**Crop-spraying quadcopter, 20 litres, for hire**

**Who needs it, and why**
- A rental firm hires sprayers to farms for plots too small, steep or wet for a tractor.
- Hirers are hard on equipment. They land roughly, tip it into vans and hose it down.

**What it must do**
- Carry 20 litres (20 kg) and spray it all in one flight.
- Fly laden for 0.16 h on one battery, drawing 5.5 kW on average.
- Weigh at most 26 kg with battery and empty tank, so that two people can lift it.
- Fold by hand, without tools, into 900 x 900 mm and 750 mm high.
- Give the pilot a view ahead, also at dusk, and warn of obstacles.

**Loads and surroundings**
- Each rotor's support takes 260 N upward.
- Hard landings: 3 g with a full tank.
- 0 to 40 °C, dust, rain, crop chemicals, washing with a hose.

**Must fit**
- The firm's battery packs: 14 cells, 51.8 V, 22 Ah, 7 kg, 164 x 212 x 125 mm. They are changed without tools.

**Service**
- Broken propellers, arms and legs are changed at the depot with hand tools.

**Volume, cost and maker**
- 2,000 a year.
- Works cost at most €2,800 without battery.
- The maker moulds plastics and works light metal. Its moulds have no unscrewing cores, and its machine for large hollow vessels can't hold loose metal inserts.

## Design

## What 43 kg asks of four rotors

I aim for 23 kg with battery, so take-off is 43 kg and each rotor hovers at 43 x 9.81 / 4 = 105 N. The structural case is 260 N a rotor. A level 3 g landing puts 43 x 9.81 x 3 / 4 = 316 N on each of four legs.

The power limit sets the propeller. At 914 mm diameter the ideal hover power is about 855 W; I reckon on 4.4 N m at 2,600 rpm, or 1.2 kW at the shaft. With losses and electronics the aircraft draws 5.5 kW. A 762 mm propeller would fold smaller, but needs 1.2 x 914 / 762 = 1.44 kW, or 5.76 kW for four before any losses. It loses.

Motors stand 715 mm from the centre, so neighbours are 1,011 mm apart and their tips clear by 97 mm.

## Tank below, battery between

The tank hangs between the legs, under the body, with the battery on its deck. A battery on the canopy would reach 619 + 2 + 125 = 746 mm before its strap, which uses up the 750 mm. On the deck its top is at 452 mm, 20 mm under the lowest part of the belly, and it slides out to the rear. Two hook-and-loop straps hold it on a 2 mm aluminium plate, and an anti-spark plug at the right rear leg is the main switch.

The tank is rotationally moulded HDPE with a 3 mm wall. A blow mould would make it faster, but 2,000 a year doesn't repay that tool. As no inserts can go in the mould, pins form blind pockets; these are drilled and take M4 inserts set hot, so the wall stays whole. The filler leans 15 degrees, which the mould couldn't release, so its neck is a separate moulding, welded on.

## Folding four arms round the tank

Arms that fold down would swing the nozzles, which reach 279 mm under the arm, into the tank. So each arm folds level, through 144 degrees, about a pivot 368 mm out. Blades fold inboard first. The folded aircraft measures about 800 x 800 mm and 645 mm high.

At full thrust the fold carries 260 N x 347 mm = 90 N m. With a latch that only keeps the arm from swinging, the pivot's two bushes, 51 mm apart, would each take 1.8 kN, and their play would show at the rotor. Instead two half shells meet beyond the pivot, and a sleeve with a thread of 6 mm pitch screws over both. It wedges them on two bands of a 4 degree cone, and the pivot's hole is left loose. The sleeve can run on 3 mm, which takes up 0.42 mm on the diameter. An O-ring drags on the tube so that vibration doesn't unscrew it.

Hinge halves and sleeve are glass-filled nylon mouldings. Milled aluminium would be stiffer, but at 8,000 of each a year the cost aim decides for moulding. The sleeve's thread is cut on a lathe, for want of an unscrewing core, and both cone bands are bored in the same chucking.

A hinged fork on each arm snaps over its folded tube.

## Arms: carbon only where it pays

The outer tube is bought woven carbon, 40 x 37 mm. Where it leaves the hinge it sees 260 x 291 mm = 76 N m, or 45 MPa. Inboard, an eight-sided aluminium extrusion is cheaper, can't turn in its sockets, and has thick strips for threads. At the body's socket it carries 260 x 557 mm = 145 N m, about 67 MPa on its 2 mm wall alone.

The body is one glass-filled nylon moulding with four arm sockets drawn by slides. Carbon plates with milled clamps would weigh little too, but need many more pieces and more labour. The arm's body end has 0.15 mm of play, so it goes in by hand; two screws then clamp it.

## Drives without gears

An outrunner of 100 rpm a volt turns 5,180 rpm unloaded at 51.8 V, so hover lies near half speed and needs no reducer. Its 5.5 N m rating covers hover at 4.4 N m, and 4.7 N m if the empty mass reached 26 kg. The 10 N m peak gives about 240 N by proportion; the structure keeps the 260 N case.

Vanes in the bell draw air through the stator. I estimate 4.4 W/K, so 150 W of loss warms the motor by 34 K. Two 6001 bearings carry the shaft. The lower sits under a shoulder, so thrust presses it on metal.

Base and bell are die-cast aluminium, with their seats turned. Blades are moulded nylon on a milled hub. At 4,000 rpm I estimate a pull of 4.2 kN on each, and up to 60 MPa at the edge of its eye, still to be tested.

## Landing gear that hirers can bend

Legs are 20 x 2.5 mm aluminium tube and skids 20 x 1.5 mm, all in moulded clamps, so a bent tube is changed alone. If the skids slid freely, 316 N at 155 mm from the socket would give 49 N m, or 91 MPa in a leg. If one skid takes the whole landing, its legs see 98 N m. With the skids' 1.5 mm wall that would be 261 MPa, above the alloy's yield of some 240 MPa, and they would bend. The 2.5 mm wall brings it down to 183 MPa for some 0.27 kg more. The nylon sockets must be tested at that moment. Foam sleeves line the skids.

## Liquid, leads and weather

A bought diaphragm pump gives 5 L/min. Four 02 tips pass about 0.8 L/min each at 3 bar, so 20 litres last 6.3 minutes. Hose of 12 mm runs from tank to flow meter, pump and tee; 8 mm lines go on to the nozzles.

Power leads run from a distribution board in the belly through the arms. Each is coiled in the inner arm, to pay out the 75 mm or so that folding takes. Foam seals at canopy and belly cover are squeezed by a third, bungs and grommets shut the lead holes, and a breather feeds the barometer.

Flight controller, receiver, satellite module, radar and camera with lamps are bought.

## Building and mending it

The body first gets its board, belly cover and camera, then the legs. The tank is fitted out aside and hung from below. Arms are built complete with their drives, pushed in and screwed. Avionics, canopy, hoses and propellers follow.

For service, a propeller comes off with four screws, whole and balanced. For an arm, the canopy and the plate with the flight controller come off, then two screws, its plugs and a hose. For a leg, its skid comes off and its clamps are loosened.

## Check against the brief

- **20 litres:** I estimate 20.4; to be tested by filling.
- **Sprayed in one flight:** met, 6.3 minutes of 9.6.
- **0.16 h at 5.5 kW:** the pack suffices, 880 Wh of its 1,140. But 4 x 1.35 + 0.08 = 5.48 kW leaves out the speed controllers' losses and rests on a reckoned torque. Hover power must be measured, and the propeller reshaped if it is higher.
- **26 kg:** met by estimate, about 23.3 kg.
- **Folded size:** met, about 800 x 800 x 645 mm.
- **Folding and battery change without tools:** met; sleeves, blades, straps and plug work by hand.
- **Tipping into vans:** missed. Fork and pivot friction hold a folded arm to 0.9 g, but on its side it needs 1 g. A catch must be added.
- **The firm's packs:** they fit the 194 x 224 mm plate. Whether they have the AS150U plug with signal pins and the current sensor that the aircraft relies on, the firm must say; if not, both must be added.
- **260 N a rotor:** inner arms pass, with 3 x 67 = 201 MPa at a screw's hole against 240. The carbon tube's supplier must state a strength to set against its 45 MPa. The nylon joints and the drive's castings are to be tested; I estimate up to 61 MPa where a loose arm bears in the body.
- **3 g landing:** the legs pass by calculation, level and on one skid. Sockets and tank ears are to be tested.
- **Heat, cold, dust, rain, washing and chemicals:** to be tested.
- **View and obstacle warning:** fitted, to be tested.
- **Depot repairs:** hand tools suffice; times to be tested.
- **€2,800:** not costed; quotes must settle it before release. Moulded joints and body, the rotationally moulded tank and the extruded inner arms serve it.
- **2,000 a year:** the moulds and dies are chosen for it.

Some weak spots stay open. A quadcopter can't fly on after losing a drive, and up to 43 kg comes down. The flight controller therefore refuses to start without a height limit and a fence round the plot. How far outside it people must stay is still to be worked out from height and speed, and holds up the release. The battery plug's 280 A lets only two drives peak together; all four at once reach about 1.9 times hover. The fork's prongs strain by about 1.1%, close to what the nylon springs back from; with the catch they can and must be thinner. One broken blade costs a whole propeller, as the blades are balanced together.

design.py (build123d, millimetres) builds the pieces and their assembly, and ends with product, the parts list, where each made piece names the folder of its shop programs. Its other words: bodies: what moves as one, the first standing still; joins: how the copies of a body hold; joints: a tree, each at 0 in the pose drawn; stops: copies that meet at the end of a range; followers: pushed along until they touch; cables: drawn only; order: each copy with the way it comes from, and how far; show: about six seconds of the product at work; slings: cloth or cord fast to two bodies; limbs: a latch, tab or flap that bends as part of its piece; carries: the load of its use; yearly: how many are made in a year; spec: the ratings, loads, sizes and flows of such a product; drives: what moves each axis; tools: tool points with their payload; balances: it walks, flies, swims or balances. Part 1 of 4:

FILE: design.py
"""Four-rotor crop sprayer, 20 litres, with folding arms and propellers. The nose points to -y."""
import math
from functools import cache

from build123d import *


# ---------------------------------------------------------------- layout
ARM_Z = 538  # the arms' axes above the floor
ARMS = (-45, 45, 135, 225)  # front left, rear left, rear right, front right
SPIN = (1, -1, 1, -1)  # 1: counter-clockwise from above; two propellers are mirrored, so that the torques cancel
MOTOR_R = 715
DRAFT, CAST_DRAFT = 0.6, 2

# ---------------------------------------------------------------- centre body; z from the arms' axes
HALF_RIM = [(55, -166), (134, -87), (123, -15), (134, 87), (55, 166)]
BELLY, KNUCKLE, SHOULDER, RIB_TOP = -48, -34, 24, 27
LEAN, CHINE = 3, 15  # how far the wall has drawn in at the knuckle and at the belly
BODY_WALL, LIP_IN, LIP_OUT = 2.5, 4.5, 2.4
RIB_T, RING_RIB, LONG_RIB = 1.5, 97, 28
CORE_ROUND = 1.2  # where walls, floor and ribs meet
WELL, WELL_CUT = 69, 38.5  # the eight-sided well for the distribution board
DECK_Z, DECK_W = -33, 10  # ledge in the well
SOCKET_IN, SOCKET_OUT, SOCKET_AF, SOCKET_CUT = 79, 158, 44, 10
SOCKET_RIBS = (78.5, 97, 115.5, 133.5, 151.5)  # cross ribs under each arm socket
ARM_SCREWS = (112, 140)
PLATE_BOSS, PLATE_Z, PLATE_T, PLATE_W = 86, 31, 1.5, 136  # controller plate
BOARD_Z, BOARD_T, BOARD_W, BOARD_CUT, BOARD_SCREW = -38, 2, 64, 36, 58
MOTOR_PLUG_R, MOTOR_PLUG_PITCH = 38, 11
BATTERY_PADS = ((-45, 12), (-45, -12))  # plus, minus
BELLY_SCREW, BELLY_T, BELLY_GAP, BELLY_SEAL_T = (75, 28), 2, 1, 1.5  # pads at the screws stop the cover with its foam seal squeezed by a third
LEAD_BEND, LEAD_Z, GROMMET_HOLE = 24, -64, 12  # the battery's leads turn level in a trough of the cover, above the battery's way out
LEAD_HOLE = (0, -42, 16)  # in board and cover; it passes the leads' plugs
BREATHER, BREATHER_HOLE = (24, 0), 12.3  # the barometer's static port, under the belly and out of the rotors' wash; the 5.8 L of the hull follow it within 0.1 s
TANK_LEADS = {"pump power": (4, 0, 3.6), "pump signal": (2.5, 3.6, -2), "radar": (2.5, -3.6, -2), "battery": (2.5, 0, -5)}  # diameter and place in that hole
ARM_LEADS = ((5.5, 4.5, 3), (5.5, -4.5, 3), (3, 0, 8.5))  # plus, minus and signal: diameter and place in the arm's bung
ARM_HOLE, BUNG_T, BUNG_GRIP = 30, 4, 0.3
LEG_PILOT = (8, 1)  # two cones on the belly find each leg socket
BODY_GATE = (84, 0)  # a pad as high as those cones takes the sprue
OUTLETS = {"Camera": (50, -14), "Power module": (50, 14), "Pump": (0, -15)}  # the board's fused outlets
CANOPY_SCREWS = [(71, -134), (120, -63), (120, 58), (62, 138)]
VENT_PITCH, VENT_W, VENT_COUNT = 7, 3.6, 10
ARM_VENT_W, ARM_VENTS = 4.6, 6  # in the chine under each arm; they core the socket's last bay
CAMERA_Z, CAMERA_SCREW, TAIL_LAMP_Z = 4, (14, -22), 14
CAMERA_HOLE = 14  # passes the camera's plugs, and is shut by the pad on its back
PILOT_29, PILOT_39 = 2.3, 3.1  # for thread-forming screws

# ---------------------------------------------------------------- canopy; z from the arms' axes
CANOPY_WALL, SKIRT_Z, SKIRT_OUT, SEAL_T = 2.4, 26, 0.8, 3  # the posts stop the canopy with its foam seal squeezed by a third
FLAT_Z = 36  # the flat corners behind the waist
SPINE_Z, SPINE_R, SPINE_W, SPINE_CROWN = 81, 380, 51, 3.5
WING_Z, WING_R, WING_X, WING_SLOPE, WING_STEP = 66, 490, 60, 0.24, 5
DIMPLE_D, DIMPLE_DEPTH = 7, 1.8
CANOPY_SLOT = (4.6, 3.4)  # for each screw, pointing to the middle, so that canopy and body may shrink 0.4% apart
CANOPY_BLENDS = [  # the middle of a crease, and its radius: the spine's edge, the step's top, the rear valley, the wing's brow and flank, and the feet of the rear flank and of the step
    ((51, 0, 77), 12), ((88, 6, 60), 5), ((70, 86, 51), 8), ((94, -126, 42), 4), ((119, -24, 51), 5), ((110, 63, 36), 1.5), ((91, 9, 53), 1.5)]

# ---------------------------------------------------------------- arm; x from the fold's pivot
ARM_AF, ARM_WALL = 38, 2  # eight-sided inner arm
ARM_LAND_W, ARM_LAND_T, ARM_LAND_EDGE = 7, 5, 0.8  # thick strips in the extrusion that take the threads and hide the screws' tips from the leads
ARM_SEAT, SEAT_RUN_OUT = 37.6, 2  # at a socket's mouth: both ends are milled on the four screw flats to the sockets' draft, so that the screws (0.8 N m) clamp face on face
ROOT_PLAY = 0.15  # off the flats of the end in the body, so that the finished arm goes in by hand and its screws lift it onto the socket's roof; the hinge half is pressed on
SEAT_CLEAR = 0.25  # over the four flats between, which stay as extruded and don't bear
TUBE_D, TUBE_BORE, TUBE_START, TUBE_END = 40, 37, 2, 36  # the end lies beyond the motor's axis
PIVOT_R, PIVOT_Y, FOLD = 368, -30, 144
MOUTH, ARM_END, POCKET, SEAT = -74, -11, -7, 15
HINGE_AF, HINGE_FLAT = 45, 22  # across the slanting flats, and from the axis to a screw's flat
EAR_Z, EAR_IN = 28, 22.7
HINGE_SCREWS = (-54, -25)
THREAD_D, THREAD_PITCH, HUB_END = 50, 6, 56  # the core of the sleeve's thread
CONE_START, SHELL_END, CONE_ANGLE = 42, 52, 4  # the sleeve wedges both halves together on this self-locking cone
ROOT_BAND = 5  # a second band of the same cone, at the sleeve's mouth, takes the arm's moment off the pivot; shrinkage moves both bands alike
THREAD_DEPTH, THREAD_CREST, THREAD_PLAY, THREAD_START, THREAD_TURNS = 1, 1.7, 0.2, 8, 2  # flanks at 30 degrees
TAKE_UP = 3  # the sleeve can run on so far before it meets the hinge's block: 0.42 on the cone's diameter, for 0.2 of tolerance and the rest for wear
SLEEVE_X, SLEEVE_STOCK = SEAT + TAKE_UP, 0.25
RELIEF_END = THREAD_START + THREAD_TURNS * THREAD_PITCH + TAKE_UP + 2.5  # the thread's last ridge is still 1 short of it with all taken up
SLEEVE_RELIEF = (RELIEF_END - THREAD_PITCH, RELIEF_END)
TUBE_BOLT, TUBE_BOLT_HOLE, TUBE_BOLT_HEAD, TUBE_NUT_Y = 10.3, 5.2, 11.2, -25.5  # M5, countersunk
TUBE_BOND, BOLT_SLEEVE = 0.15, (8, 5.3, 36)  # the epoxy round the tube, and the nylon sleeve that props it and keeps the leads off the bolt
BUSH_D, BUSH_BORE, BUSH_L, BUSH_PRESS, BUSH_LEAD, BUSH_FLANGE = 8, 5.1, 5, 0.08, 0.3, (11, 0.8)
KNUCKLE_D, KNUCKLE_RIBS, KNUCKLE_RIB = 12, (7, 15), (17, 2)  # the moving half's barrel round the pivot, and the heights, diameter and thickness of the ribs on its back
PIVOT_HOLE = 5.3  # loose, so that seat and cones take the locked arm's load
SLEEVE_L, SLEEVE_D, SLEEVE_RIBS, SLEEVE_TRAVEL = 55, 58, 24, 81
RING_CORD, RING_GROOVE = 1.5, (42.6, 50, 52)  # an O-ring in the sleeve's nose drags on the tube with 1 N m, so the sleeve can't shake loose
FORK_X, FORK_Y, BAND_T, FORK_T, FORK_H, FORK_KNUCKLE, FORK_HOLE = -78, -46, 8, 14, 22, 12, 4.3
FORK_SKEW, FORK_HEEL, BAND_STOP = 5, (5, 10.5), (7.5, 18)  # swung out, the fork's heel stops it on the band, a little past square to the folded tube
FORK_OUT = 270 - FOLD + FORK_SKEW
FORK_REACH = (-FORK_X * math.sin(math.radians(FOLD)) + (PIVOT_Y - FORK_Y) * math.cos(math.radians(FOLD)) - PIVOT_Y) / math.cos(math.radians(FORK_SKEW))
FORK_BARB, FORK_WAIST = 2.3, (-34, 13.6)
PRONG_T, PRONG_ROOT = 3, 46  # each prong is a plain arc from this angle round the seat; it spreads over the tube at 1.1% strain, and the pair hold the folded arm with 2 N m
COLLAR_L, COLLAR_D = 14, 50
ARM_CLIP_R, TUBE_CLIP_R, CLIP_W, CLIP_WALL, CLIP_SCREW, CLIP_EYE, CLIP_LUGS = 186, 527, 6, 1.8, 4.6, 12.5, (-6.1, 3.6)
HOSE_D, FEED_HOSE_D = 8, 12

# ---------------------------------------------------------------- drive; origin on the tube's axis, under the motor
MOUNT_X, MOUNT_W, MOUNT_Z, MOUNT_WALL = (-75, 35.5), 32, (7, 31), 2.5
SCREW_Y, COLUMN_Y, CLAMP_X, MOTOR_X, LID_SCREW = 26.5, 21.3, (-28, 28), (-13, 13), (-69, 26.5)
CABLE_SLOT = (-56, 28, 18)  # middle, length and width, in tube and mount
BED_Z, FINS, FIN_T = 22.5, (-58, -51.5, -45, -38.5, -28, -13, -4.3, 4.3, 13, 28), 1.8  # the speed controller's flat bed, and the fins under it that form the saddle
PEG_X, PEG_D, PEG_L = 20.5, 6, 3  # a peg in a hole of the tube sets the motor upright
CLAMP_NIP = 0.4  # the clamp closes by so much and no more, which spares the tube
LID_Z, BOX_X, BOX_W, BOX_Z, BOX_RIBS = 33.5, (-74, -55), 21.5, 48, (-19, 19)
PHASE_X, PHASE_PLUG, PHASE_PITCH, PHASE_PIN, PHASE_LEAD = -32, (26, 10), 8, (5.5, 7), 0.6  # the motor's plug; the loose speed controller is started on it in view, and the mount's bed then presses it home
ESC_FLOAT = 1  # room all round the speed controller, for 0.6 of play and tolerance: its silicone sets with it where the plug holds it
LID_PEG = (3.1, 3)  # two pegs find the lid's place on the mount, in the open ends of two holes
CLAMP_START, LUG_T, CHEEK_BOSS, FOOT_Z, FOOT_SCREW = -38, 7, (-3.5, 11), -26, (14, 8)
CHEEK_HOLES, CHEEK_HOLE_D = ((9, -2), (19, -2)), 2.5
LAMP_X, LAMP_Z, LAMP_D, LAMP_L, LAMP_SCREW = 39, -7, 44, 24, 14
LAMP_TAB = (17, 8, 7)  # width, drop and length of the lug under the lens
MOTOR_D, MOTOR_TOP, RING_Z, RING_BORE = 106, 72.5, (42, 66.5), 102
FAN_Z, FAN_R, RIM_Z, RIM_BREAK, VANES, VANE_T = (67.5, 70.5), 48.5, 68, 0.4, 18, 2  # the bell's vanes throw the air out through the slot between its top and its rim
BALANCE_RIB = (32, 33.5)  # with the vanes it forms a ring of cells for balancing compound, 11 g mm each, which spinning presses against it
INLET_R, INLETS, INLET_ANGLE = (38, 48.5), 12, 22  # windows under the windings
STATOR_D, STATOR_BORE, STATOR_Z = 96, 36, (43.5, 63.5)
SHAFT_D, SHAFT_END, SHAFT_HEAD = 12, 35, (16, 2.5)
BEARING_D, BEARING_W, BEARING_Z, TOWER_Z, TOWER_BORE = 28, 8, (37.5, 52), 61.8, 25  # 6001
BEARING_SEAT, JOURNAL_D = BEARING_D + 0.02, SHAFT_D + 0.01  # H7 and m5
WAVE_WASHER = (27.6, 23, 0.3, 1.4)  # outside, inside, sheet and working height
TOWER_SHOULDER = (BEARING_Z[0] + BEARING_W, BEARING_Z[1] - WAVE_WASHER[3])  # the lower bearing is bonded under it and takes the thrust; the upper floats on the wave washer that lies on it
GUIDE_THREAD, GUIDE_DRILL = (5, 8), (4.2, 11)  # in the shaft's tail, for the pin that leads the rotor through both bearings before its magnets reach the stator
HUB_SCREW, HUB_PAD, HUB_SEAT, HUB_POST = (14, 7), 78.5, 83, 12.5  # the screws stand beside the top plate, so that the propeller goes on whole, as balanced
BLADE_BOLT, ROOT_D, ROOT_T, ROOT_EYE = 35, 36, 11, 12.2  # the pull of 4.2 kN at 4000 rpm gives 60 MPa at the eye's edge, and hover 26
ROOT_GROOVE = (11, 13.5, 3.3)  # cores the thick eye from both faces
BLADE_WASHER, DISC_SPRING = (24, 12.25, 1.5), (25, 12.2, 0.7, 1.15)  # the spring, 1.6 free, presses with 515 N, which gives 1 N m of friction
BLADE_SEAT, BUSH_SINK = 26, 2  # the bush stands in a counterbore of the hub and passes through the top plate, so its bolt bears no shear
TOP_PLATE_T, TIE_BAR, POST_GAP = 3, (16, 2), 0.4  # the bushes set the top plate's height, and the posts stay so far under it
BLADE_Z = HUB_SEAT + BLADE_WASHER[2] + ROOT_T / 2
HUB_TOP = BLADE_Z + ROOT_T / 2 + BLADE_WASHER[2] + DISC_SPRING[3]
BUSH_SEAT = 12  # reamed
BLADE_BUSH = (BUSH_SEAT - 0.02, 6.1, HUB_TOP + TOP_PLATE_T - HUB_SEAT + BUSH_SINK)
BLADE_START, BLADE_STEP = 6, 26  # from the bolt
BLADE = [  # ahead of the bolt's line, behind it, thickness, pitch angle
    (16.5, 16.5, 5.9, 0), (18, 20, 5.9, 5), (20, 26, 5.9, 12), (24, 34, 5.9, 16), (27, 41, 5.9, 18), (28, 42.5, 5.9, 17.5),
    (26.5, 40, 5.9, 16), (24.5, 37, 5.8, 14.5), (23, 34, 5.6, 13), (22, 32, 5.3, 12), (21, 30, 4.9, 11), (20, 28, 4.5, 10),
    (19, 26, 4, 9.5), (18, 24, 3.5, 8.5), (17, 22, 3, 8), (15.5, 19, 2.4, 7.5), (9, 10, 1.8, 7)]
BLADE_EDGE, BLADE_CAMBER, BLADE_DROOP = 1, 0.035, 8
TRIM_ROWS, TRIM_POINTS, TRIM_T = (13, 14, 15), slice(2, 5), 0.3  # a pad under the tip, 120 g mm, is sanded down on the heavier blade to balance the propeller
FOOT_T, FOOT_L, ROD_D, ROD_BORE, ROD_END, ROD_PIN = 5, 22, 15, 12, -212, 10
FOOT_PLATE, FOOT_WEB = (50, 28), 2.5
VALVE_Z, NOZZLE_END, NOZZLE_PORT = -231, -257, (-16.5, -205)

# ---------------------------------------------------------------- landing gear
TRACK, SKID_Z, SKID_L, LEG_Y, SPLAY = 560, 18, 556, 64, 20
LEG_D, LEG_WALL, SKID_WALL = 20, 2.5, 1.5  # two legs alone take a 3 g landing on one skid: 98 N m, or 183 MPa
FOAM_D, FOAM_START, FOAM_END = 36, 95, 284
TEE_L, TEE_H, TEE_D, TEE_SCREW, TEE_LEG_SCREW = 25, 42, 26, 17, 32
COLLAR_WALL, SLIT, LUG_W, LUG_OUT, COLLAR_SCREW_X = 3.2, 2, 5, 22, 17
FLANGE_T, FLANGE_X, FLANGE_Y = 5, (81.5, 106), 18
SOCKET_L, SOCKET_SCREWS = 48, (26, 40)
CLAMP_L, CLAMP_SCREWS = 34, (14, 27)
BRACKET_Z, BRACKET_L, BRACKET_SCREWS, PLUG_X, PLUG_Z, PLUG_SCREW = 388, 44, (8, 36), -30, 26, 12
LEG_CLIP_Z = 365

# ---------------------------------------------------------------- tank; z from the floor
TANK_WALL, TANK_ROUND = 3, 6
TANK_TOP, TANK_DECK, BELT_Z, NOSE_Z, SUMP_Z = 345, 325, 256, 292, 118
TANK_SIDE, BELT_FRONT, BELT_REAR, TANK_FRONT = 178, -157, 134, -212
LEDGE_Z, LEDGE_SCREW = 258.5, 160
HANGER_SPACER, HANGER_WASHER = (12, 6.4, 30), (25, 6.4, 1.5)  # each of the tank's four ears sits on a washer, under a spacer in a moulded tube
HANGER_Z = LEDGE_Z - HANGER_SPACER[2]
NECK_Y, NECK_Z, NECK_TILT, NOSE_R, CHIN_Z = -261, 323, 15, 67, 230.5
NECK_D, NECK_BORE, NECK_TOP, CAP_RIM, FILLER_D = 106, 100, 38, 14, 96
CAP_PITCH, CAP_DEPTH, CAP_CREST, CAP_START, CAP_TURNS, CAP_PLAY = 8, 2, 2.6, 21, 1.5, 0.3  # a coarse thread, which lets go after two turns
CAP_GUIDE, CAP_RELIEF = 20, (29.6, 35.6)  # the cap's plain mouth squares it to the neck before the thread takes
CAP_D, CAP_TOP, CAP_BOSS_T, CAP_PIN = 120, 49, 4, (-68, 8)
TETHER_W, TETHER_T, TETHER_EYE, TETHER_BOW = 11.8, 2.5, 14.4, 10
OUTLET_Y, OUTLET_D, OUTLET_BORE, OUTLET_HOLE, OUTLET_Z, OUTLET_THREAD = -15, 44, 34, 40, 97, 14
OUTLET_PITCH, OUTLET_RELIEF, VENT_D, ELBOW_D, FINE_PITCH = 3, 6, 12, 16, 1.5
TAIL_Y, TAIL_Z, TAIL_LEAN, TAIL_W = 203, 245, 11, 104  # the foot of the tail's panel, and the half width of the face that it stands on
PANEL_T, PANEL_ROUND, PANEL_W, PANEL_TAB, PANEL_SHOULDER, PANEL_INSERTS = 6, 4, 83, 61, (311, 295), (37.5, 23.5, 47.5)  # the inserts' half spacings, and their middle over the foot
SLOPE_FOOT, SLOPE_TOP, PUMP_UP, PUMP_INSERTS = (75, SUMP_Z), (TAIL_Y, TAIL_Z), 72, (42, 36)  # the pump hangs on the funnel's rear slope
SCOOP, SCOOP_Z = (39, 70), 274  # from and to where along a rear quarter
RADAR_INSERTS, RADAR_Y, RADAR_Z, RADAR_SCREWS = (24, -244), -217, 182, (43, 24)
INSERT_L, INSERT_POCKET, POCKET_TIP, POCKET_STOCK = 10, 13.5, 2, 0.5  # set hot in blind pockets, which are moulded undersize and drilled, so that the wall stays whole; the mould holds pins and no inserts
INSERT_BARBS, INSERT_GRIP, INSERT_HEAD = 7, 0.5, 8  # M4; the hole is so much under the barbs, and what is screwed on bears on the head
INSERT_HOLE = INSERT_BARBS - INSERT_GRIP
FLOAT, HEAVY_WASHER = 2, (12, 4.3, 1.6)  # holes that meet the tank's inserts are so much over their screws (1 N m), for the 0.8 that the moulding strays, and lie under heavy washers
GASKET_LEDGE, GASKET_STEP = 2.2, 0.5  # centres the gasket in the outlet's cap
CAP_GASKET, OUTLET_GASKET = (NECK_D + 3, NECK_BORE - 3, 2), (OUTLET_D - 2 * GASKET_LEDGE, OUTLET_BORE - 2, 2)
GASKET_GROOVE = (CAP_GASKET[0] + 0.4, 37, 39.3)  # behind a land that is 2.3 smaller than the gasket, which so stays in the cap
TRAY_T, TRAY_W, TRAY_L, TONGUE_L = 2, 97, 112, 66
TRAY_SLOTS, LATCH_HOLE = (68, 78, 92.5), (150, 25)  # the latch passes this hole when it points aft
LATCH_Y, LATCH_REACH, LATCH_SHUT, LATCH_HUB, LATCH_T, LATCH_PLAY = 144, 12, 125, 12, 4.6, 0.2
LATCH_PIVOT, LATCH_BORE, PLUNGER_PIN, PLUNGER_STROKE = (5, 10), 5.1, 3, 3  # diameter and length of the pivot's shoulder
KEEPER, KEEPER_SCREW, KEEPER_SPACER, KEEPER_PLAY = (120, 10, 3), (40, -110), (8, 4.3, 2.5), 1  # the tray's front edge slides under it, astride its spacers
BATTERY, BATTERY_Y, STRAP_Y, STRAP_W, STRAP_T = (164, 212, 125), 3, 58, 20, 2
CHANNEL = (98, 14, 3)  # half length, half width and depth of the way for a strap under the tray
SHOULDER_GROOVES, GROOVE_W, GROOVE_Z, GROOVE_INSERT = (-25, 53), 20, 339, 122  # across each shoulder, with an insert for a second kind of tray
LEVEL_MARKS = (277, 292, 307, 329)  # ticks for 14, 16, 18 and 20 litres, on the right cheek
DECK_TROUGH = (75, 104)  # half width, and from where it runs out to the tail
SHEET_T = 2
RADAR_SOCKET, RADAR_HOLE = (-20, -18), 14

ALONG = Plane.YZ  # sketches across an arm: u to the side, v up, and the normal outward
UP = (Align.CENTER, Align.CENTER, Align.MIN)
DOWN = (Align.CENTER, Align.CENTER, Align.MAX)


# ================================================================ features
def tan(angle):
    return math.tan(math.radians(angle))


def both_sides(half):
    """An outline from its +x half."""
    return [*half, *((-x, y) for x, y in reversed(half))]


def corners(x, y):
    return [(x, y), (-x, y), (-x, -y), (x, -y)]


def oblong(x0, x1, y0, y1):
    return [(x0, y0), (x1, y0), (x1, y1), (x0, y1)]


def eight_sided(half, cut=None):
    cut = cut or half * tan(22.5)
    return both_sides([(cut, -half), (half, -cut), (half, cut), (cut, half)])


def inset(outline, by):
    """The outline with each side moved inward."""
    points = [Vector(*p) for p in outline]
    turn = math.copysign(1, sum(a.cross(b).Z for a, b in zip(points, points[1:] + points[:1])))
    inward = [Vector(0, 0, turn).cross(b - a).normalized() for a, b in zip(points, points[1:] + points[:1])]
    moved = [p + (m + n) * (by / (1 + m.dot(n))) for p, m, n in zip(points, inward[-1:] + inward[:-1], inward)]
    return [(p.X, p.Y) for p in moved]


def stepped(outline, levels, on=Plane.XY):
    """A loft of one outline through (height, inset) levels."""
    return Solid.make_loft([Wire.make_polygon([on.from_local_coords((*p, z)) for p in inset(outline, by)]) for z, by in levels], ruled=True)


def pad(outline, start, end, draft=DRAFT, on=Plane.XY):
    """An extrusion that narrows from start to end."""
    return stepped(outline, [(start, 0), (end, abs(end - start) * tan(draft))], on)


def revolved(profile, on=Plane.XY):
    """A (radius, height) outline turned about the plane's normal."""
    return Solid.revolve(Face(Wire.make_polygon([on.from_local_coords((r, 0, z)) for r, z in profile])), 360, Axis(on.origin, on.z_dir))


def boss(at, d, start, end, draft=DRAFT, on=Plane.XY):
    """A round boss or hole that narrows from start to end."""
    centred = Plane(on.from_local_coords(at), on.x_dir, on.z_dir)
    return revolved([(0, start), (d / 2, start), (d / 2 - abs(end - start) * tan(draft), end), (0, end)], centred)


def bore(at, d, start, end, on=Plane.XY):
    return boss(at, d, start, end, 0, on)


def slot_plan(at, length, width, turn=0):
    with BuildSketch() as plan:
        with Locations(at):
            SlotOverall(length, width, rotation=turn)
    return plan.sketch


def slot(at, length, width, start, end, draft=0, turn=0):
    """A round-ended block or hole that narrows from start to end."""
    less = 2 * abs(end - start) * tan(draft)
    return Solid.make_loft([(Pos(0, 0, z) * slot_plan(at, length - by, width - by, turn)).wire() for z, by in ((start, 0), (end, less))], ruled=True)


def rib(a, b, root, top, t=RIB_T):
    """An upright rib from a to b, t thick at its top."""
    a, b = Vector(*a), Vector(*b)
    side = Vector(0, 0, 1).cross(b - a).normalized() * (t / 2 + abs(top - root) * tan(DRAFT))
    return pad([(p.X, p.Y) for p in (a - side, b - side, b + side, a + side)], root, top)


def pocket(outline, mouth, floor, draft=DRAFT, on=Plane.XY, r=1.0):
    """A drafted pocket with rounded corners and floor."""
    way = math.copysign(r, floor - mouth)
    return stepped(outline, [(mouth, r), (floor - way, r + abs(floor - way - mouth) * tan(draft))], on).offset_3d(None, r, kind=Kind.ARC)


def faceted(solid):
    """A flat-sided solid with true planes for its lofted faces."""
    return Solid(Shell([Face(Wire.make_polygon([edge @ 0 for edge in face.outer_wire().order_edges()])) for face in solid.faces()]))


def rounded(core, mouth, r=CORE_ROUND):
    """A core with its proud edges rounded, but for those at its mouth: they form a moulding's inside corners."""
    return core.fillet(r, [edge for edge in core.edges() if abs(edge.center().Z - mouth) > 0.01 and not edge.is_interior])


def cut(*solids):
    add(list(solids), mode=Mode.SUBTRACT)


def on_each_arm(*solids):
    return [Rot(0, 0, angle) * solid for angle in ARMS for solid in solids]


def seat_half(depth):
    """From an arm's axis to its milled flats, so deep in a socket."""
    return ARM_SEAT / 2 - depth * tan(DRAFT)


def arm_seat(floor, mouth):
    """The drafted socket for an inner arm, which bears on the whole of the four flats that the screws go through."""
    depth = abs(mouth - floor)
    half, slant = seat_half(depth), ARM_AF / 2 + SEAT_CLEAR
    return stepped(eight_sided(half, slant * math.sqrt(2) - half), [(floor, 0), (mouth + math.copysign(1, mouth - floor), half - seat_half(-1))], ALONG)


def facing(at, way):
    """A place whose z axis points that way."""
    return Plane(at, z_dir=way).location


def each(frames, *places):
    return [frame * place for frame in frames for place in places or [Location()]]


def flipped(x, y, z):
    return Location((x, y, z), (180, 0, 0))


# ================================================================ centre body
RIM = both_sides(HALF_RIM)
WALL_TILT = math.degrees(math.atan2(LEAN, SHOULDER - KNUCKLE))
NOSE = Plane((0, HALF_RIM[0][1] + SHOULDER * tan(WALL_TILT), 0), (1, 0, 0), (0, -1, -tan(WALL_TILT)))  # the nose wall's outer face
TAIL = Plane(Rot(0, 0, 180) * NOSE.location)
SOCKET_BOSSES = [p for x in FLANGE_X for y in (LEG_Y - FLANGE_Y, LEG_Y + FLANGE_Y) for p in corners(x, y)]
BELLY_BOSSES = [*corners(*BELLY_SCREW), *corners(*reversed(BELLY_SCREW))]


def cross(r):
    return [(r, 0), (0, r), (-r, 0), (0, -r)]


def wing_z(x, y, step=0):
    return WING_Z - step - WING_R + math.sqrt((WING_R - WING_SLOPE * (abs(x) - WING_X)) ** 2 - y * y)


def dimple_z(x, y):
    """Where a canopy screw's head sits."""
    surface = FLAT_Z if y > 0 and abs(x) > 2 * WING_X - 10 else wing_z(x, y, WING_STEP * (y > 0))
    return round(surface - DIMPLE_DEPTH - (0.8 if surface > FLAT_Z else 0), 1)


POSTS = [(side * x, y, dimple_z(x, y) - CANOPY_WALL) for x, y in CANOPY_SCREWS for side in (1, -1)]


def post(x, y, d, start, end, wall):
    """A canopy post, drawn out toward the nearest side until so much wall is left."""
    gap, nearest, centre = Wire.make_polygon(RIM).distance_to_with_closest_points((x, y, 0))
    r, outward = d / 2, nearest - centre
    return faceted(pad([(-r, -0.45 * r), (-0.45 * r, -r), (gap - wall, -r), (gap - wall, r), (-0.45 * r, r), (-r, 0.45 * r)], start, end, on=Plane((x, y, 0), outward, (0, 0, 1))))


def hull(by=0.0):
    """The body's outer shape, or what lies so deep under it."""
    return faceted(stepped(RIM, [(BELLY + by, CHINE + by * 0.4), (KNUCKLE + by * 0.4, LEAN + by), (SHOULDER, by)]))


def vent_places(count):
    return [(k - (count - 1) / 2) * VENT_PITCH for k in range(count)]


@cache
def body_cores():
    """What is cored from below: the cells under the arm sockets, the lower well, the posts and the pilot holes."""
    arm = Rot(0, 0, ARMS[1])
    tube = arm * pad(eight_sided(SOCKET_AF / 2, SOCKET_CUT), WELL, SOCKET_OUT, 0, ALONG)
    bosses = [pad([(x + u, y + v) for u, v in cross(5.8)], -10, BELLY - 2) for x, y in SOCKET_BOSSES if y > LEG_Y]
    *bays, last = zip(SOCKET_RIBS, SOCKET_RIBS[1:])
    plans = [(*bay, y0, y1) for bay in bays for y0, y1 in ((-19.4, -0.8), (0.8, 19.4))] + [(*last, y - ARM_VENT_W / 2, y + ARM_VENT_W / 2) for y in vent_places(ARM_VENTS)]
    cells = [arm * pad(oblong(a + 1, b - 1, y0, y1), BELLY - 1, -12.5) for a, b, y0, y1 in plans]
    cells = [rounded(faceted(cell), BELLY - 1, 1) for cell in Compound(cells).cut(tube, *bosses).solids()]
    for plane in (Plane.YZ, Plane.XZ):
        cells += [cell.mirror(plane) for cell in cells]
    well = rounded(faceted(pad(eight_sided(WELL, WELL_CUT), BELLY - 1, DECK_Z)), BELLY - 1).cut(*(boss(p, 7.3, DECK_Z + 1, BOARD_Z + BOARD_T) for p in cross(BOARD_SCREW)))
    posts = [post(x, y, 7.4, BELLY - 1, SHOULDER - 4, 5).fuse(boss((x, y), 5, 10, z - 9.5)) for x, y, z in POSTS]
    pilots = [bore(p, PILOT_39, BELLY - 2, BELLY + (11 if abs(p[1]) < LEG_Y else 32 if abs(p[0]) > RING_RIB else 24)) for p in SOCKET_BOSSES]
    pilots += [bore(p, PILOT_29, BELLY - 1, BELLY + 9) for p in BELLY_BOSSES]
    pilots += [bore(p, PILOT_29, BOARD_Z, BOARD_Z + 11) for p in cross(BOARD_SCREW)]
    return [*cells, well, *posts, *pilots]


def socket_core():
    """One arm socket, with the way for its cables into the well."""
    return arm_seat(SOCKET_IN, SOCKET_OUT).fuse(boss((0, 0), ARM_HOLE, SOCKET_IN + 1, WELL, on=ALONG))


def body_drillings():
    """(plane, place, diameter, depth) of the holes in the nose and tail walls."""
    x, z = CAMERA_SCREW
    return [(NOSE, (x, z), PILOT_29, 7.5), (NOSE, (-x, z), PILOT_29, 7.5), (NOSE, (x, CAMERA_Z), CAMERA_HOLE, 9), (TAIL, (0, TAIL_LAMP_Z), 5, 7)]


def body_cells():
    """What is cored from above: the cells between the tub's wall, the arm sockets, the well and the ribs."""
    floor, half, ring = BELLY + 1, SOCKET_AF / 2, eight_sided(RING_RIB)
    (front_x, front), _, _, (rear_x, rear) = CANOPY_SCREWS
    tub = stepped(RIM, [(BELLY + BODY_WALL, CHINE + 1.2), (KNUCKLE + 1.2, LEAN + BODY_WALL), (RIB_TOP, LIP_IN)])
    sockets = on_each_arm(pad(both_sides([(half + 0.6, floor), (half, SOCKET_CUT), (SOCKET_CUT, half)]), WELL, SOCKET_OUT, 0, ALONG))
    rings = [pad(eight_sided(WELL + 3.2, WELL_CUT + 3), floor, RIB_TOP), pad(inset(ring, -1.55), floor, RIB_TOP).cut(pad(inset(ring, 0.75), RIB_TOP + 1, floor - 1))]
    lines = [((LONG_RIB, -170), (LONG_RIB, 170)), ((-LONG_RIB, -170), (-LONG_RIB, 170)), ((0, front - 0.5), (0, rear + 0.5)),
             ((-140, 0), (140, 0)), ((-front_x, front), (front_x, front)), ((-rear_x - 2, rear), (rear_x + 2, rear))]
    cells = tub.cut(*sockets, *rings, *(rib(a, b, floor, RIB_TOP) for a, b in lines)).solids()
    cells = [rounded(faceted(cell), RIB_TOP) for cell in cells if cell.center().X > -1]
    return cells + [cell.mirror(Plane.YZ) for cell in cells if cell.center().X > 1]


def body_bosses():
    """The bosses and canopy posts that stand in those cells."""
    floor = BELLY + 1
    bosses = [*(pad([(x + u, y + v) for u, v in cross(5.4)], floor, BELLY + 13.5) for x, y in SOCKET_BOSSES if abs(y) < LEG_Y), *(boss(p, 7, floor, BELLY + 11.5) for p in BELLY_BOSSES)]
    bosses += [rib((side * CAMERA_SCREW[0], -170), (side * CAMERA_SCREW[0], -153), floor, CAMERA_SCREW[1] + 4, 5.2) for side in (1, -1)]
    posts = [post(x, y, 11.8, floor, SHOULDER - 1, 0).fuse(boss((x, y), 9.4, 10, z - 7)) for x, y, z in POSTS]
    inside_wall = faceted(stepped(RIM, [(BELLY + 1.5, CHINE + 0.6), (KNUCKLE + 0.6, LEAN + 1.5), (2 * RIB_TOP, LIP_IN - 0.8)]))
    return [solid & inside_wall for solid in (*bosses, *posts)]


def body_grooves():
    """Blind vents under the nose and the tail, and three gills on each side."""
    vents = [pad(oblong(x - VENT_W / 2, x + VENT_W / 2, *sorted((end * 152, end * 170))), BELLY - 1, KNUCKLE + 5) for x in vent_places(VENT_COUNT) for end in (1, -1)]
    gills = [pad([(y, KNUCKLE - 3), (y + 19, KNUCKLE - 3), (y + 18, 8), (y + 8, 8)], side * 112, side * 140, 0, ALONG) for y in (-8, 16, 40) for side in (1, -1)]
    wall = stepped(RIM, [(BELLY, 1.2 + (SHOULDER - BELLY) * tan(WALL_TILT)), (SHOULDER, 1.2)])  # the gills run out in the chine
    return [*Compound(vents).cut(hull(1.2)).solids(), *Compound(gills).cut(wall).solids()]


@cache
def moulded_body():
    half, well = SOCKET_AF / 2, eight_sided(WELL, WELL_CUT)
    with BuildPart() as body:
        add([hull(), stepped(RIM, [(SHOULDER, LIP_OUT), (RIB_TOP + 1, LIP_OUT + 0.6)])])
        cut(pad(inset(RIM, LIP_IN), RIB_TOP, RIB_TOP + 2, -DRAFT), *body_grooves())
        cut(*body_cells())
        collar_seat = boss((0, 0), 2 * SHOULDER - 1, SOCKET_OUT - 5, SOCKET_OUT, on=ALONG)
        pads = [boss((PLATE_BOSS, 0), 7, half - 1, PLATE_Z), *(boss((r, 0), 10, half - 1, SHOULDER) for r in ARM_SCREWS)]
        add([*body_bosses(), *on_each_arm(collar_seat, *pads), *(boss((x, y), 8.4, z - 8, z) for x, y, z in POSTS)])
        add([boss(p, LEG_PILOT[0] - 0.1, BELLY, BELLY - LEG_PILOT[1], 45) for p in (BODY_GATE, *SOCKET_BOSSES) if abs(p[0]) < FLANGE_X[1]])
        upper_well = rounded(faceted(pad(inset(well, -0.2), RIB_TOP + 1, DECK_Z + BODY_WALL)), RIB_TOP + 1).fuse(pad(inset(well, DECK_W + 5), DECK_Z + 3, DECK_Z - 1, 0))
        upper_well = upper_well.cut(*(boss(p, 7.4, DECK_Z, BOARD_Z + 13) for p in cross(BOARD_SCREW)))
        holes = [bore((PLATE_BOSS, 0), PILOT_29, half, PLATE_Z), *(bore((r, 0), 4.5, 0, RIB_TOP) for r in ARM_SCREWS)]
        insert_holes = [bore((x, y), 4, z - 7, z) for x, y, z in POSTS]
        cut(upper_well, *body_cores(), *on_each_arm(socket_core(), *holes), *insert_holes)
    return body.part


@cache
def make_centre_body():
    with BuildPart() as body:
        add(moulded_body())
        cut(*(bore(at, d, 1, -depth, wall) for wall, at, d, depth in body_drillings()))
    return body.part


def canopy_form(under=0.0):
    """The canopy's outer shape, or what lies so deep under it."""
    def arched(section, top, radius):  # a section across the aircraft, swung fore and aft
        return Pos(0, 0, top - radius) * Solid.revolve(Rot(35, 0, 0) * Pos(0, 0, radius - top) * section, 70, Axis((0, 0, 0), (-1, 0, 0)))

    def wing(step, plan, flank):
        edge = wing_z(145, 0, step) - under
        section = Face(Wire.make_polygon([(x, 0, z) for x, z in both_sides([(145, -20), (145, edge), (SPINE_W - 10, wing_z(SPINE_W - 10, 0, step) - under)])]))
        return arched(section, WING_Z - step, WING_R) & stepped(inset(both_sides(plan), under * 1.2), [(SKIRT_Z - 2, -flank * (FLAT_Z - SKIRT_Z + 2)), (WING_Z + 12, flank * (WING_Z + 12 - FLAT_Z))])

    top, w = SPINE_Z - under, SPINE_W - under * 0.35
    crest = Edge.make_three_point_arc((w, 0, top - SPINE_CROWN), (0, 0, top), (-w, 0, top - SPINE_CROWN))
    flanks = Wire.make_polygon([(-w, 0, top - SPINE_CROWN), (-w - 30, 0, top - SPINE_CROWN - 28), (-w - 30, 0, 0), (w + 30, 0, 0), (w + 30, 0, top - SPINE_CROWN - 28), (w, 0, top - SPINE_CROWN)], close=False)
    with BuildPart() as form:
        add(pad(oblong(-150, 150, -180, 180), SKIRT_Z - 2, FLAT_Z - under, 0))
        add(arched(Face(Wire([crest, *flanks.edges()])), SPINE_Z, SPINE_R))
        add(wing(0, [(110, -200), (146, -95), (122, 6), (20, 62)], 0.7))
        add(wing(WING_STEP, [(125, -40), (90, 200)], 0.7))
        add(pad(inset(RIM, under - SKIRT_OUT), SKIRT_Z - 1, SPINE_Z + 1, 7) if under else pad(inset(RIM, -SKIRT_OUT), SKIRT_Z, SPINE_Z + 1, 7), mode=Mode.INTERSECT)
    return form.part


def canopy_room():
    return rounded(canopy_form(CANOPY_WALL).solid(), SKIRT_Z - 1).cut(*(boss((x, y), DIMPLE_D + 4, z + 9, z) for x, y, z in POSTS))


@cache
def make_canopy():
    with BuildPart() as canopy:
        add(canopy_form())
        for (x, y, z), radius in CANOPY_BLENDS:
            fillet([min(canopy.edges(), key=lambda edge: (edge @ 0.5 - Vector(side * x, y, z)).length) for side in (1, -1)], radius)
        cut(canopy_room())
        cut(*(boss((x, y), DIMPLE_D + 0.2, z + 12, z + CANOPY_WALL) for x, y, z in POSTS))
        cut(*(slot((x, y), *CANOPY_SLOT, z - 1, z + 4, turn=math.degrees(math.atan2(y, x))) for x, y, z in POSTS))
    return canopy.part


SKIRT = inset(RIM, -SKIRT_OUT)
GATE_NOTCH = [(9, SKIRT[4][1]), (8, HALF_RIM[-1][1]), (-8, HALF_RIM[-1][1]), (-9, SKIRT[4][1])]  # the seal keeps clear of the place where the canopy's gate is trimmed
SEAL_EDGES = [*SKIRT[:len(HALF_RIM)], *GATE_NOTCH, *SKIRT[len(HALF_RIM):]], inset(RIM, LIP_OUT)


def flat_seal(edges, thickness):
    with BuildPart() as seal:
        with BuildSketch():
            Polygon(*edges[0], align=None)
            Polygon(*edges[1], align=None, mode=Mode.SUBTRACT)
        extrude(amount=thickness)
    return seal.part


@cache
def make_canopy_seal():
    return flat_seal(SEAL_EDGES, SEAL_T)


@cache
def make_controller_plate():
    with BuildPart() as plate:
        with BuildSketch():
            RectangleRounded(PLATE_W, PLATE_W, 7)
            with PolarLocations(PLATE_BOSS, 4, 45):
                Circle(3.4 / 2, mode=Mode.SUBTRACT)
            with Locations((56, 0), (-56, 0)):  # cable ways
                SlotOverall(88, 14, rotation=90, mode=Mode.SUBTRACT)
        extrude(amount=PLATE_T)
    return plate.part


def board_holes():
    """(x, y, diameter) of the holes for screws, motor sockets and the battery's leads."""
    pins = [Vector(MOTOR_PLUG_R, side * MOTOR_PLUG_PITCH / 2).rotate(Axis.Z, angle) for angle in ARMS for side in (1, -1)]
    return [*((x, y, 3.2) for x, y in cross(BOARD_SCREW)), *((p.X, p.Y, 4.8) for p in pins), *((x, y, 6) for x, y in BATTERY_PADS), LEAD_HOLE]


@cache
def make_distribution_board():
    with BuildPart() as board:
        with BuildSketch():
            Polygon(*eight_sided(BOARD_W, BOARD_CUT), align=None)
            for x, y, d in board_holes():
                with Locations((x, y)):
                    Circle(d / 2, mode=Mode.SUBTRACT)
        extrude(amount=BOARD_T)
    return board.part


COVER_Z = BELLY - BELLY_GAP
BELLY_SEAL_EDGES = inset(eight_sided(WELL, WELL_CUT), -2.6), inset(eight_sided(WELL, WELL_CUT), 0.2)
GROMMETS = [Plane((x - LEAD_BEND, y, LEAD_Z + LEAD_BEND - COVER_Z), (0, 1, 0), (1, 0, 1)).location * Pos(0, -LEAD_BEND, BELLY_T / 2) for x, y in BATTERY_PADS]  # halfway round the leads' bend


def lead_trough(under=0.0):
    """The trough in the belly cover, or its inside. One of its ends slopes square to the battery's leads."""
    x, y, z = (GROMMETS[0] * Pos(0, 0, under - BELLY_T)).position
    floor, half = LEAD_Z - COVER_Z - 1.5 + under, y + 12 - under
    levels = ((0, x + z, -28 - under, half + 0.5), (floor, x + z - floor, -36 - under, half))
    return Solid.make_loft([Wire.make_polygon([(*p, high) for p in oblong(x0, x1, -w, w)]) for high, x0, x1, w in levels], ruled=True)


@cache
def moulded_belly_cover():
    well, (x, y, d) = eight_sided(WELL, WELL_CUT), LEAD_HOLE
    with BuildPart() as cover:
        with BuildSketch():
            Polygon(*BELLY_SEAL_EDGES[0], align=None)
            with Locations(*BELLY_BOSSES):
                Circle(5.5)
        extrude(amount=-BELLY_T)
        add(pad(inset(well, 0.3), 0, 4, 3).cut(pad(inset(well, 1.7), 5, 0, 3)))  # locating lip
        add([lead_trough(), *(boss(p, 6.6, 0, BELLY_GAP) for p in BELLY_BOSSES)])
        cut(lead_trough(BELLY_T), bore((x, y), d, 1, -3), bore(BREATHER, BREATHER_HOLE, 1, -3), *(bore(p, 3.4, 2, -3) for p in BELLY_BOSSES))
    return cover.part


@cache
def make_belly_cover():
    with BuildPart() as cover:
        add(moulded_belly_cover())
        cut(*(at * bore((0, 0), GROMMET_HOLE, 1, -BELLY_T - 1) for at in GROMMETS))
    return cover.part


@cache
def make_belly_seal():
    return flat_seal(BELLY_SEAL_EDGES, BELLY_SEAL_T)


@cache
def make_lead_bung():
    """It snaps into the belly cover. A razor slit to each hole lets it close round finished leads."""
    r = LEAD_HOLE[2] / 2 + BUNG_GRIP
    with BuildPart() as bung:
        add(revolved([(0, -BELLY_T - 2), (r + 1.5, -BELLY_T - 2), (r + 2, -BELLY_T), (r, -BELLY_T), (r, 0), (r + 0.2, 0.3), (r - 0.8, 1.5), (0, 1.5)]))
        cut(*(bore((x, y), d, -BELLY_T - 2, 2) for d, x, y in TANK_LEADS.values()))
    return bung.part


@cache
def make_arm_bung():
    """Its skirt holds in the inner arm, and its head shuts the hole into the well. It is slit to each hole with a razor."""
    head, skirt = ARM_HOLE / 2 + BUNG_GRIP, ARM_AF / 2 - ARM_LAND_T + BUNG_GRIP
    with BuildPart() as bung:
        add(revolved([(0, -BUNG_T), (head - 1, -BUNG_T), (head, 1 - BUNG_T), (head, 0), (skirt, 0), (skirt, 7), (skirt - 1, 8), (skirt - 2.4, 8), (skirt - 2.6, 0), (0, 0)]))
        cut(*(bore((y, z), d, -BUNG_T, 0) for d, y, z in ARM_LEADS))
    return bung.part


@cache
def make_tail_lens():
    face = both_sides([(7, -10), (11, 9)])
    with BuildPart() as lens:
        add(pad(face, 0, 4.5, 5))
        cut(pad(inset(face, 1.8), 0, 2.8, 5))
    return lens.part


@cache
def make_root_collar():
    with BuildPart() as collar:
        add(revolved([(0, 0), (COLLAR_D / 2, 0), (COLLAR_D / 2, COLLAR_L - 6), (COLLAR_D / 2 - 1.5, COLLAR_L - 5), (COLLAR_D / 2 - 2, COLLAR_L - 1), (COLLAR_D / 2 - 3, COLLAR_L), (0, COLLAR_L)]))
        with BuildSketch():
            Polygon(*eight_sided(ARM_AF / 2 - 0.15), align=None)  # stretched over the arm
        extrude(amount=COLLAR_L, mode=Mode.SUBTRACT)
    return collar.part

# ================================================================ arm
INNER_ARM_L = PIVOT_R + ARM_END - SOCKET_IN
TUBE_L = MOTOR_R + TUBE_END - PIVOT_R - TUBE_START
SIDE = Plane.XZ  # sketches on an arm's side: u outward, v up, and the normal toward the fold's ears


def inner_arm_holes():
    """(distance along, turn from the top, thread) of the tapped holes."""
    hinge = PIVOT_R - SOCKET_IN
    return [*((r - SOCKET_IN, 0, 4) for r in ARM_SCREWS), *((hinge + x, turn, 4) for x in HINGE_SCREWS for turn in (0, 90, 180, 270)), (hinge + FORK_X, 270, 3)]


def inner_arm_bore():
    half, flat, land = ARM_AF / 2 - ARM_WALL, (ARM_AF / 2 - ARM_WALL) * tan(22.5), ARM_AF / 2 - ARM_LAND_T
    side = [(half - ARM_LAND_EDGE, -flat - ARM_LAND_EDGE), (land, -ARM_LAND_W / 2), (land, ARM_LAND_W / 2), (half - ARM_LAND_EDGE, flat + ARM_LAND_EDGE)]
    return [tuple(Vector(*p).rotate(Axis.Z, turn))[:2] for turn in (0, 90, 180, 270) for p in side]


def inner_arm_seats():
    """(distance along, distance from the axis) of a milled flat at each end: the tip, the socket's mouth, and where the cut runs out."""
    ends = ((0, SOCKET_OUT - SOCKET_IN, 1, ROOT_PLAY / 2), (INNER_ARM_L, ARM_END - MOUTH, -1, 0))
    return [[(tip, seat_half(depth) - less), (tip + way * depth, seat_half(0) - less), (tip + way * (depth + SEAT_RUN_OUT), ARM_AF / 2)] for tip, depth, way, less in ends]


@cache
def make_inner_arm():
    with BuildPart() as arm:
        with BuildSketch(ALONG):
            Polygon(*eight_sided(ARM_AF / 2), align=None)
            Polygon(*inner_arm_bore(), align=None, mode=Mode.SUBTRACT)
        extrude(amount=INNER_ARM_L)
        for seat in inner_arm_seats():
            waste = pad([*seat, (seat[-1][0], ARM_AF), (seat[0][0], ARM_AF)], -ARM_AF / 2, ARM_AF / 2, 0)
            cut(*(Rot(turn, 0, 0) * waste for turn in (0, 90, 180, 270)))
        cut(*(Rot(turn, 0, 0) * bore((x, 0), d, 0, ARM_AF) for x, turn, d in inner_arm_holes()))
    return arm.part


def shell_r(x):
    """The radius of the tapered seat on which the two hinge halves meet."""
    return EAR_IN + (x - POCKET) * tan(DRAFT)


def cone_r(x):
    return THREAD_D / 2 - (x - CONE_START) * tan(CONE_ANGLE)


def shell_outline():
    """The outside of both half shells, from the hinge's block to their tips."""
    r, end = THREAD_D / 2, SLEEVE_X + ROOT_BAND
    return [(cone_r(SEAT + 1.5), SEAT + 1.5), (cone_r(end), end), (r, end + 0.5), (r, CONE_START), (cone_r(SHELL_END), SHELL_END), (0, SHELL_END)]


LOCK_THREAD = (THREAD_D, THREAD_PITCH, THREAD_DEPTH, THREAD_CREST, THREAD_START)


def half_turn(n, play=0.0, thread=LOCK_THREAD):
    """Half turn n of a coarse thread about z; with play, the groove that it runs in."""
    d, pitch, depth, width, start = thread
    core, crest = d / 2 - 0.4, d / 2 + depth + play
    tip = width / 2 + play * 0.75
    root = tip + (crest - core) * tan(30)
    section = Face(Wire.make_polygon([(core, 0, -root), (crest, 0, -tip), (crest, 0, tip), (core, 0, root)]))
    ridge = Solid.sweep(section, Edge.make_helix(pitch, pitch / 2, core), is_frenet=True)
    return Pos(0, 0, start + n * pitch / 2 + play) * Rot(0, 0, 180 * n - 90) * ridge


def hinge_thread(first):
    """Every other half turn lies on the fixed half, and those between on the moving half."""
    return [ALONG.offset(SLEEVE_X).location * half_turn(n) for n in range(first, round(2 * THREAD_TURNS), 2)]


def hinge_pocket(end=SHELL_END + 1):
    """The room in the fixed half that the moving half swings out of."""
    back = ARM_END - 1
    seat = revolved([(0, POCKET), (shell_r(POCKET), POCKET), (shell_r(end), end), (0, end)], ALONG)
    mouth = Solid.make_loft([Wire.make_polygon([(x, y, z) for y, z in oblong(-50, 0, -shell_r(x) - 0.1, shell_r(x) + 0.1)]) for x in (back, end)], ruled=True)
    return seat.fuse(mouth.cut(pad(oblong(-HINGE_AF / 2, 1, -EAR_Z, EAR_Z), back - 1, POCKET, 0, ALONG)))


def hinge_grid():
    """The pockets in the block that stiffens the fixed half."""
    cells = [pocket(oblong(x - 1.9, x + 1.9, z - 4.3, z + 4.3), -31, -6, on=SIDE) for x in (6, 11) for z in (-21.2, -10.6, 0, 10.6, 21.2)]
    return Compound(cells).cut(bore((0, 0), THREAD_D + 2, 0, SEAT, ALONG)).solids()


@cache
def make_fixed_half():
    half, flat = HINGE_FLAT, HINGE_AF / math.sqrt(2) - HINGE_FLAT
    ear = [(ARM_END, 0), (ARM_END, -33), (-6, -40), (6, -40), (SEAT, -31), (SEAT, 30), (2, 30), (2, 8)]
    with BuildPart() as fixed:
        with BuildSketch(ALONG.offset(MOUTH)):
            Polygon(*both_sides([(flat, -half), (half - 0.12, -flat), (half, 0), (half - 0.12, flat), (flat, half)]), align=None)
        extrude(amount=ARM_END + 2 - MOUTH)
        add(stepped(ear, [(-EAR_Z, EAR_Z * tan(DRAFT)), (0, 0), (EAR_Z, EAR_Z * tan(DRAFT))]))
        outer = THREAD_D / 2
        shell = revolved([(0, ARM_END - 2), (half - 1, ARM_END - 2), (outer + 1, ARM_END + 2), (outer + 1, SEAT - 2), *shell_outline()], ALONG)
        add(shell.fuse(*hinge_thread(0)) & pad(oblong(0.05, 40, -40, 40), ARM_END - 3, SHELL_END + 1, 0, ALONG))
        add([boss((sum(HINGE_SCREWS) / 2, 0), 14, side * (half - 1), side * (half + 1.5), 10) for side in (1, -1)])
        cut(hinge_pocket(), arm_seat(ARM_END, MOUTH), boss((0, 0), 30, POCKET + 1, ARM_END - 1, on=ALONG), *hinge_grid())
        cut(bore((0, PIVOT_Y), BUSH_D, -EAR_Z, EAR_Z), *(bore((x, 0), 4.5, -EAR_Z, EAR_Z, on) for x in HINGE_SCREWS for on in (Plane.XY, SIDE)))
        fan = [[(-8.8, -22.5), (-4.6, -23.5), (-3.5, -4), (-8.8, -4)], [(-2.6, -22.5), (2.6, -22.5), (5, -4), (-1.5, -4)], [(4.6, -23.5), (7.5, -27.5), (12.6, -25), (12.6, -4), (7, -4)]]
        cut(*(pocket(cell, side * EAR_Z, side * (EAR_Z - 2.5)) for cell in fan for side in (1, -1)))
    return fixed.part


def tube_socket():
    """The drafted socket for the carbon tube, with eight parallel lands that centre it in the epoxy, and the cable way behind it."""
    r, mouth = TUBE_D / 2 + TUBE_BOND, HUB_END + 1
    socket = revolved([(0, -2), (16, -2), (16.1, TUBE_START), (r + 0.1, TUBE_START), (r + 0.1 + (mouth - TUBE_START) * tan(DRAFT), mouth), (0, mouth)], ALONG)
    land = pad(oblong(r, r + 3, -1.4, 1.4), 0, mouth + 1, 0, ALONG)
    return socket.cut(*(Rot(22.5 + 45 * k, 0, 0) * land for k in range(8)))


@cache
def moulded_moving_half():
    lug, (d, t) = EAR_IN - 0.1, KNUCKLE_RIB
    with BuildPart() as moving:
        add(revolved([(0, -1), (shell_r(-1), -1), (shell_r(HUB_END), HUB_END), (0, HUB_END)], ALONG))
        shell = revolved([(0, SEAT + 0.5), (EAR_IN, SEAT + 0.5), *shell_outline()], ALONG)
        add(shell.fuse(*hinge_thread(1)) & pad(oblong(-40, -0.05, -40, 40), SEAT, HUB_END, 0, ALONG))
        for side in (1, -1):
            add([boss((0, PIVOT_Y), KNUCKLE_D, 0, side * lug), pad(oblong(-0.5, 4, PIVOT_Y, -3), 0, side * (lug - 0.5))])
            add([bore((0, PIVOT_Y), d, -EAR_Z, EAR_Z) & pad(oblong(-d, d, side * z - t / 2, side * z + t / 2), -PIVOT_Y, d - PIVOT_Y, 1, SIDE) for z in KNUCKLE_RIBS])
            add(pad(oblong(3, TUBE_BOLT - 4.1, PIVOT_Y, -21), 0, side * 1.3))  # keeps the tube's nut from turning
            add(pad(oblong(TUBE_BOLT - 4.2, TUBE_BOLT + 4.2, TUBE_NUT_Y, -21), 0, side * 4.4))  # the nut's seat
        cut(tube_socket(), *(boss((0, PIVOT_Y), BUSH_BORE - 0.3, side * EAR_IN, 0) for side in (1, -1)))
    return moving.part


TUBE_BOLT_Y = shell_r(TUBE_BOLT) - 0.9  # the countersunk head lies under the seat


def tube_bolt_hole(x):
    """Through the moving half and the tube."""
    r, head = TUBE_BOLT_HOLE / 2, TUBE_BOLT_HEAD / 2
    return revolved([(0, EAR_Z), (r, EAR_Z), (r, head - r - TUBE_BOLT_Y), (head + 1, -1 - TUBE_BOLT_Y), (0, -1 - TUBE_BOLT_Y)], Plane(Pos(x, 0, 0) * SIDE.location))


@cache
def make_moving_half():
    with BuildPart() as moving:
        add(moulded_moving_half())
        cut(tube_bolt_hole(TUBE_BOLT), bore((0, PIVOT_Y), PIVOT_HOLE, -EAR_Z, EAR_Z))
    return moving.part


@cache
def make_pivot_bush():
    """Knurled; its flange takes the bolt's pull to the ear."""
    r, (flange, t) = (BUSH_D + BUSH_PRESS) / 2, BUSH_FLANGE
    with BuildPart() as bush:
        add(revolved([(BUSH_BORE / 2, -t), (flange / 2, -t), (flange / 2, 0), (r, 0), (r, BUSH_L - BUSH_LEAD), (r - BUSH_LEAD, BUSH_L), (BUSH_BORE / 2, BUSH_L)]))
    return bush.part


def sleeve_bore(stock=0.0):
    """From the mouth: the root band, room for the take-up, the thread's crest, and the cone. With stock: as moulded, with draft."""
    def cone(z):
        return cone_r(SLEEVE_X + z), z

    crest, (band, _), room = THREAD_D / 2 + THREAD_PLAY, cone(ROOT_BAND), ROOT_BAND + TAKE_UP
    bored = [(cone_r(SLEEVE_X) + 0.5, 0), cone(0.5), cone(ROOT_BAND), (band - stock / 4, room), (crest, room + 1), (crest - stock / 2, SLEEVE_RELIEF[0]), cone(RELIEF_END), cone(HUB_END - SEAT + 0.5)]
    return [(r - stock, z) for r, z in bored]


SLEEVE_CORE = [*sleeve_bore(SLEEVE_STOCK), (TUBE_D / 2 + 0.4, RING_GROOVE[1] - 1.5), (TUBE_D / 2 + 0.3, SLEEVE_L)]


@cache
def moulded_lock_sleeve():
    r, grip = SLEEVE_D / 2, SHELL_END - SLEEVE_X + 3
    with BuildPart() as sleeve:
        add(revolved([*SLEEVE_CORE, (r - 6, SLEEVE_L), (r - 5.2, SLEEVE_L - 1), (r - 2.2, grip + 2), (r - 0.6, grip - 1), (r, 0)]))
        flute = Solid.make_loft([Wire.make_polygon([(x, y, z) for x, y in oblong(r - deep, r + 1, -wide, wide)]) for z, deep, wide in ((5, 0.8, 1.3), (grip + 4, 1.5, 1.8))], ruled=True)
        cut(*(Rot(0, 0, k * 360 / SLEEVE_RIBS) * flute for k in range(SLEEVE_RIBS)))
    return sleeve.part


GROOVE_D = THREAD_D + 2 * (THREAD_DEPTH + THREAD_PLAY)
RELIEF_D = GROOVE_D + 0.3


@cache
def make_lock_sleeve():  # the thread is cut, and runs out in a relief, for want of an unscrewing core
    with BuildPart() as sleeve:
        add(moulded_lock_sleeve())
        cut(revolved([(0, 0), *sleeve_bore(), (0, sleeve_bore()[-1][1])]))
        cut(bore((0, 0), RELIEF_D, *SLEEVE_RELIEF), bore((0, 0), *RING_GROOVE))
        for n in range(-1, round(2 * THREAD_TURNS) + 1):
            cut(half_turn(n, THREAD_PLAY))
    return sleeve.part


@cache
def make_outer_tube():
    x, length, width = CABLE_SLOT
    with BuildPart() as tube:
        with BuildSketch(ALONG):
            Circle(TUBE_D / 2)
            Circle(TUBE_BORE / 2, mode=Mode.SUBTRACT)
        extrude(amount=TUBE_L)
        with BuildSketch():
            with Locations((TUBE_L - TUBE_END + x, 0)):
                SlotOverall(length, width)
        extrude(amount=TUBE_D, mode=Mode.SUBTRACT)
        cut(tube_bolt_hole(TUBE_BOLT - TUBE_START), bore((TUBE_L - TUBE_END + PEG_X, 0), PEG_D, 0, TUBE_D))
    return tube.part


@cache
def make_fork_band():
    with BuildPart() as band:
        with BuildSketch(ALONG):
            Polygon(*eight_sided(HINGE_AF / 2), align=None)
            Polygon(*oblong(FORK_Y, 0, -FORK_KNUCKLE, FORK_KNUCKLE), align=None)
            Polygon(*oblong(FORK_Y + BAND_STOP[0], 0, -BAND_STOP[1], BAND_STOP[1]), align=None)
            Polygon(*eight_sided(ARM_AF / 2 + 0.15), align=None, mode=Mode.SUBTRACT)
        extrude(amount=BAND_T / 2, both=True)
        add(bore((0, FORK_Y), 10, -FORK_KNUCKLE, FORK_KNUCKLE))
        cells = [oblong(y - 2.9, y + 2.9, z - 2.4, z + 2.4) for y in (-33.5, -26) for z in (-13.6, -6.8, 0, 6.8, 13.6)]
        cells += [oblong(-41.2, -38.2, z - 2.4, z + 2.4) for z in (-6.8, 0, 6.8)] + [oblong(-21.4, -17.6, z - 1.8, z + 1.8) for z in (-14.2, 14.2)]
        cut(*(pad(cell, side * BAND_T / 2, side, 0, ALONG) for cell in cells for side in (1, -1)))
        cut(bore((0, FORK_Y), FORK_HOLE, -FORK_H, FORK_H), bore((0, 0), 3.4, 0, -HINGE_AF, SIDE))
    return band.part


def on_prong(angle, over):
    """(x, z) of a point so far round the fork's seat, and so far over the tube."""
    p = Vector(TUBE_D / 2 + over, 0).rotate(Axis.Z, angle)
    return p.X - FORK_REACH, p.Y
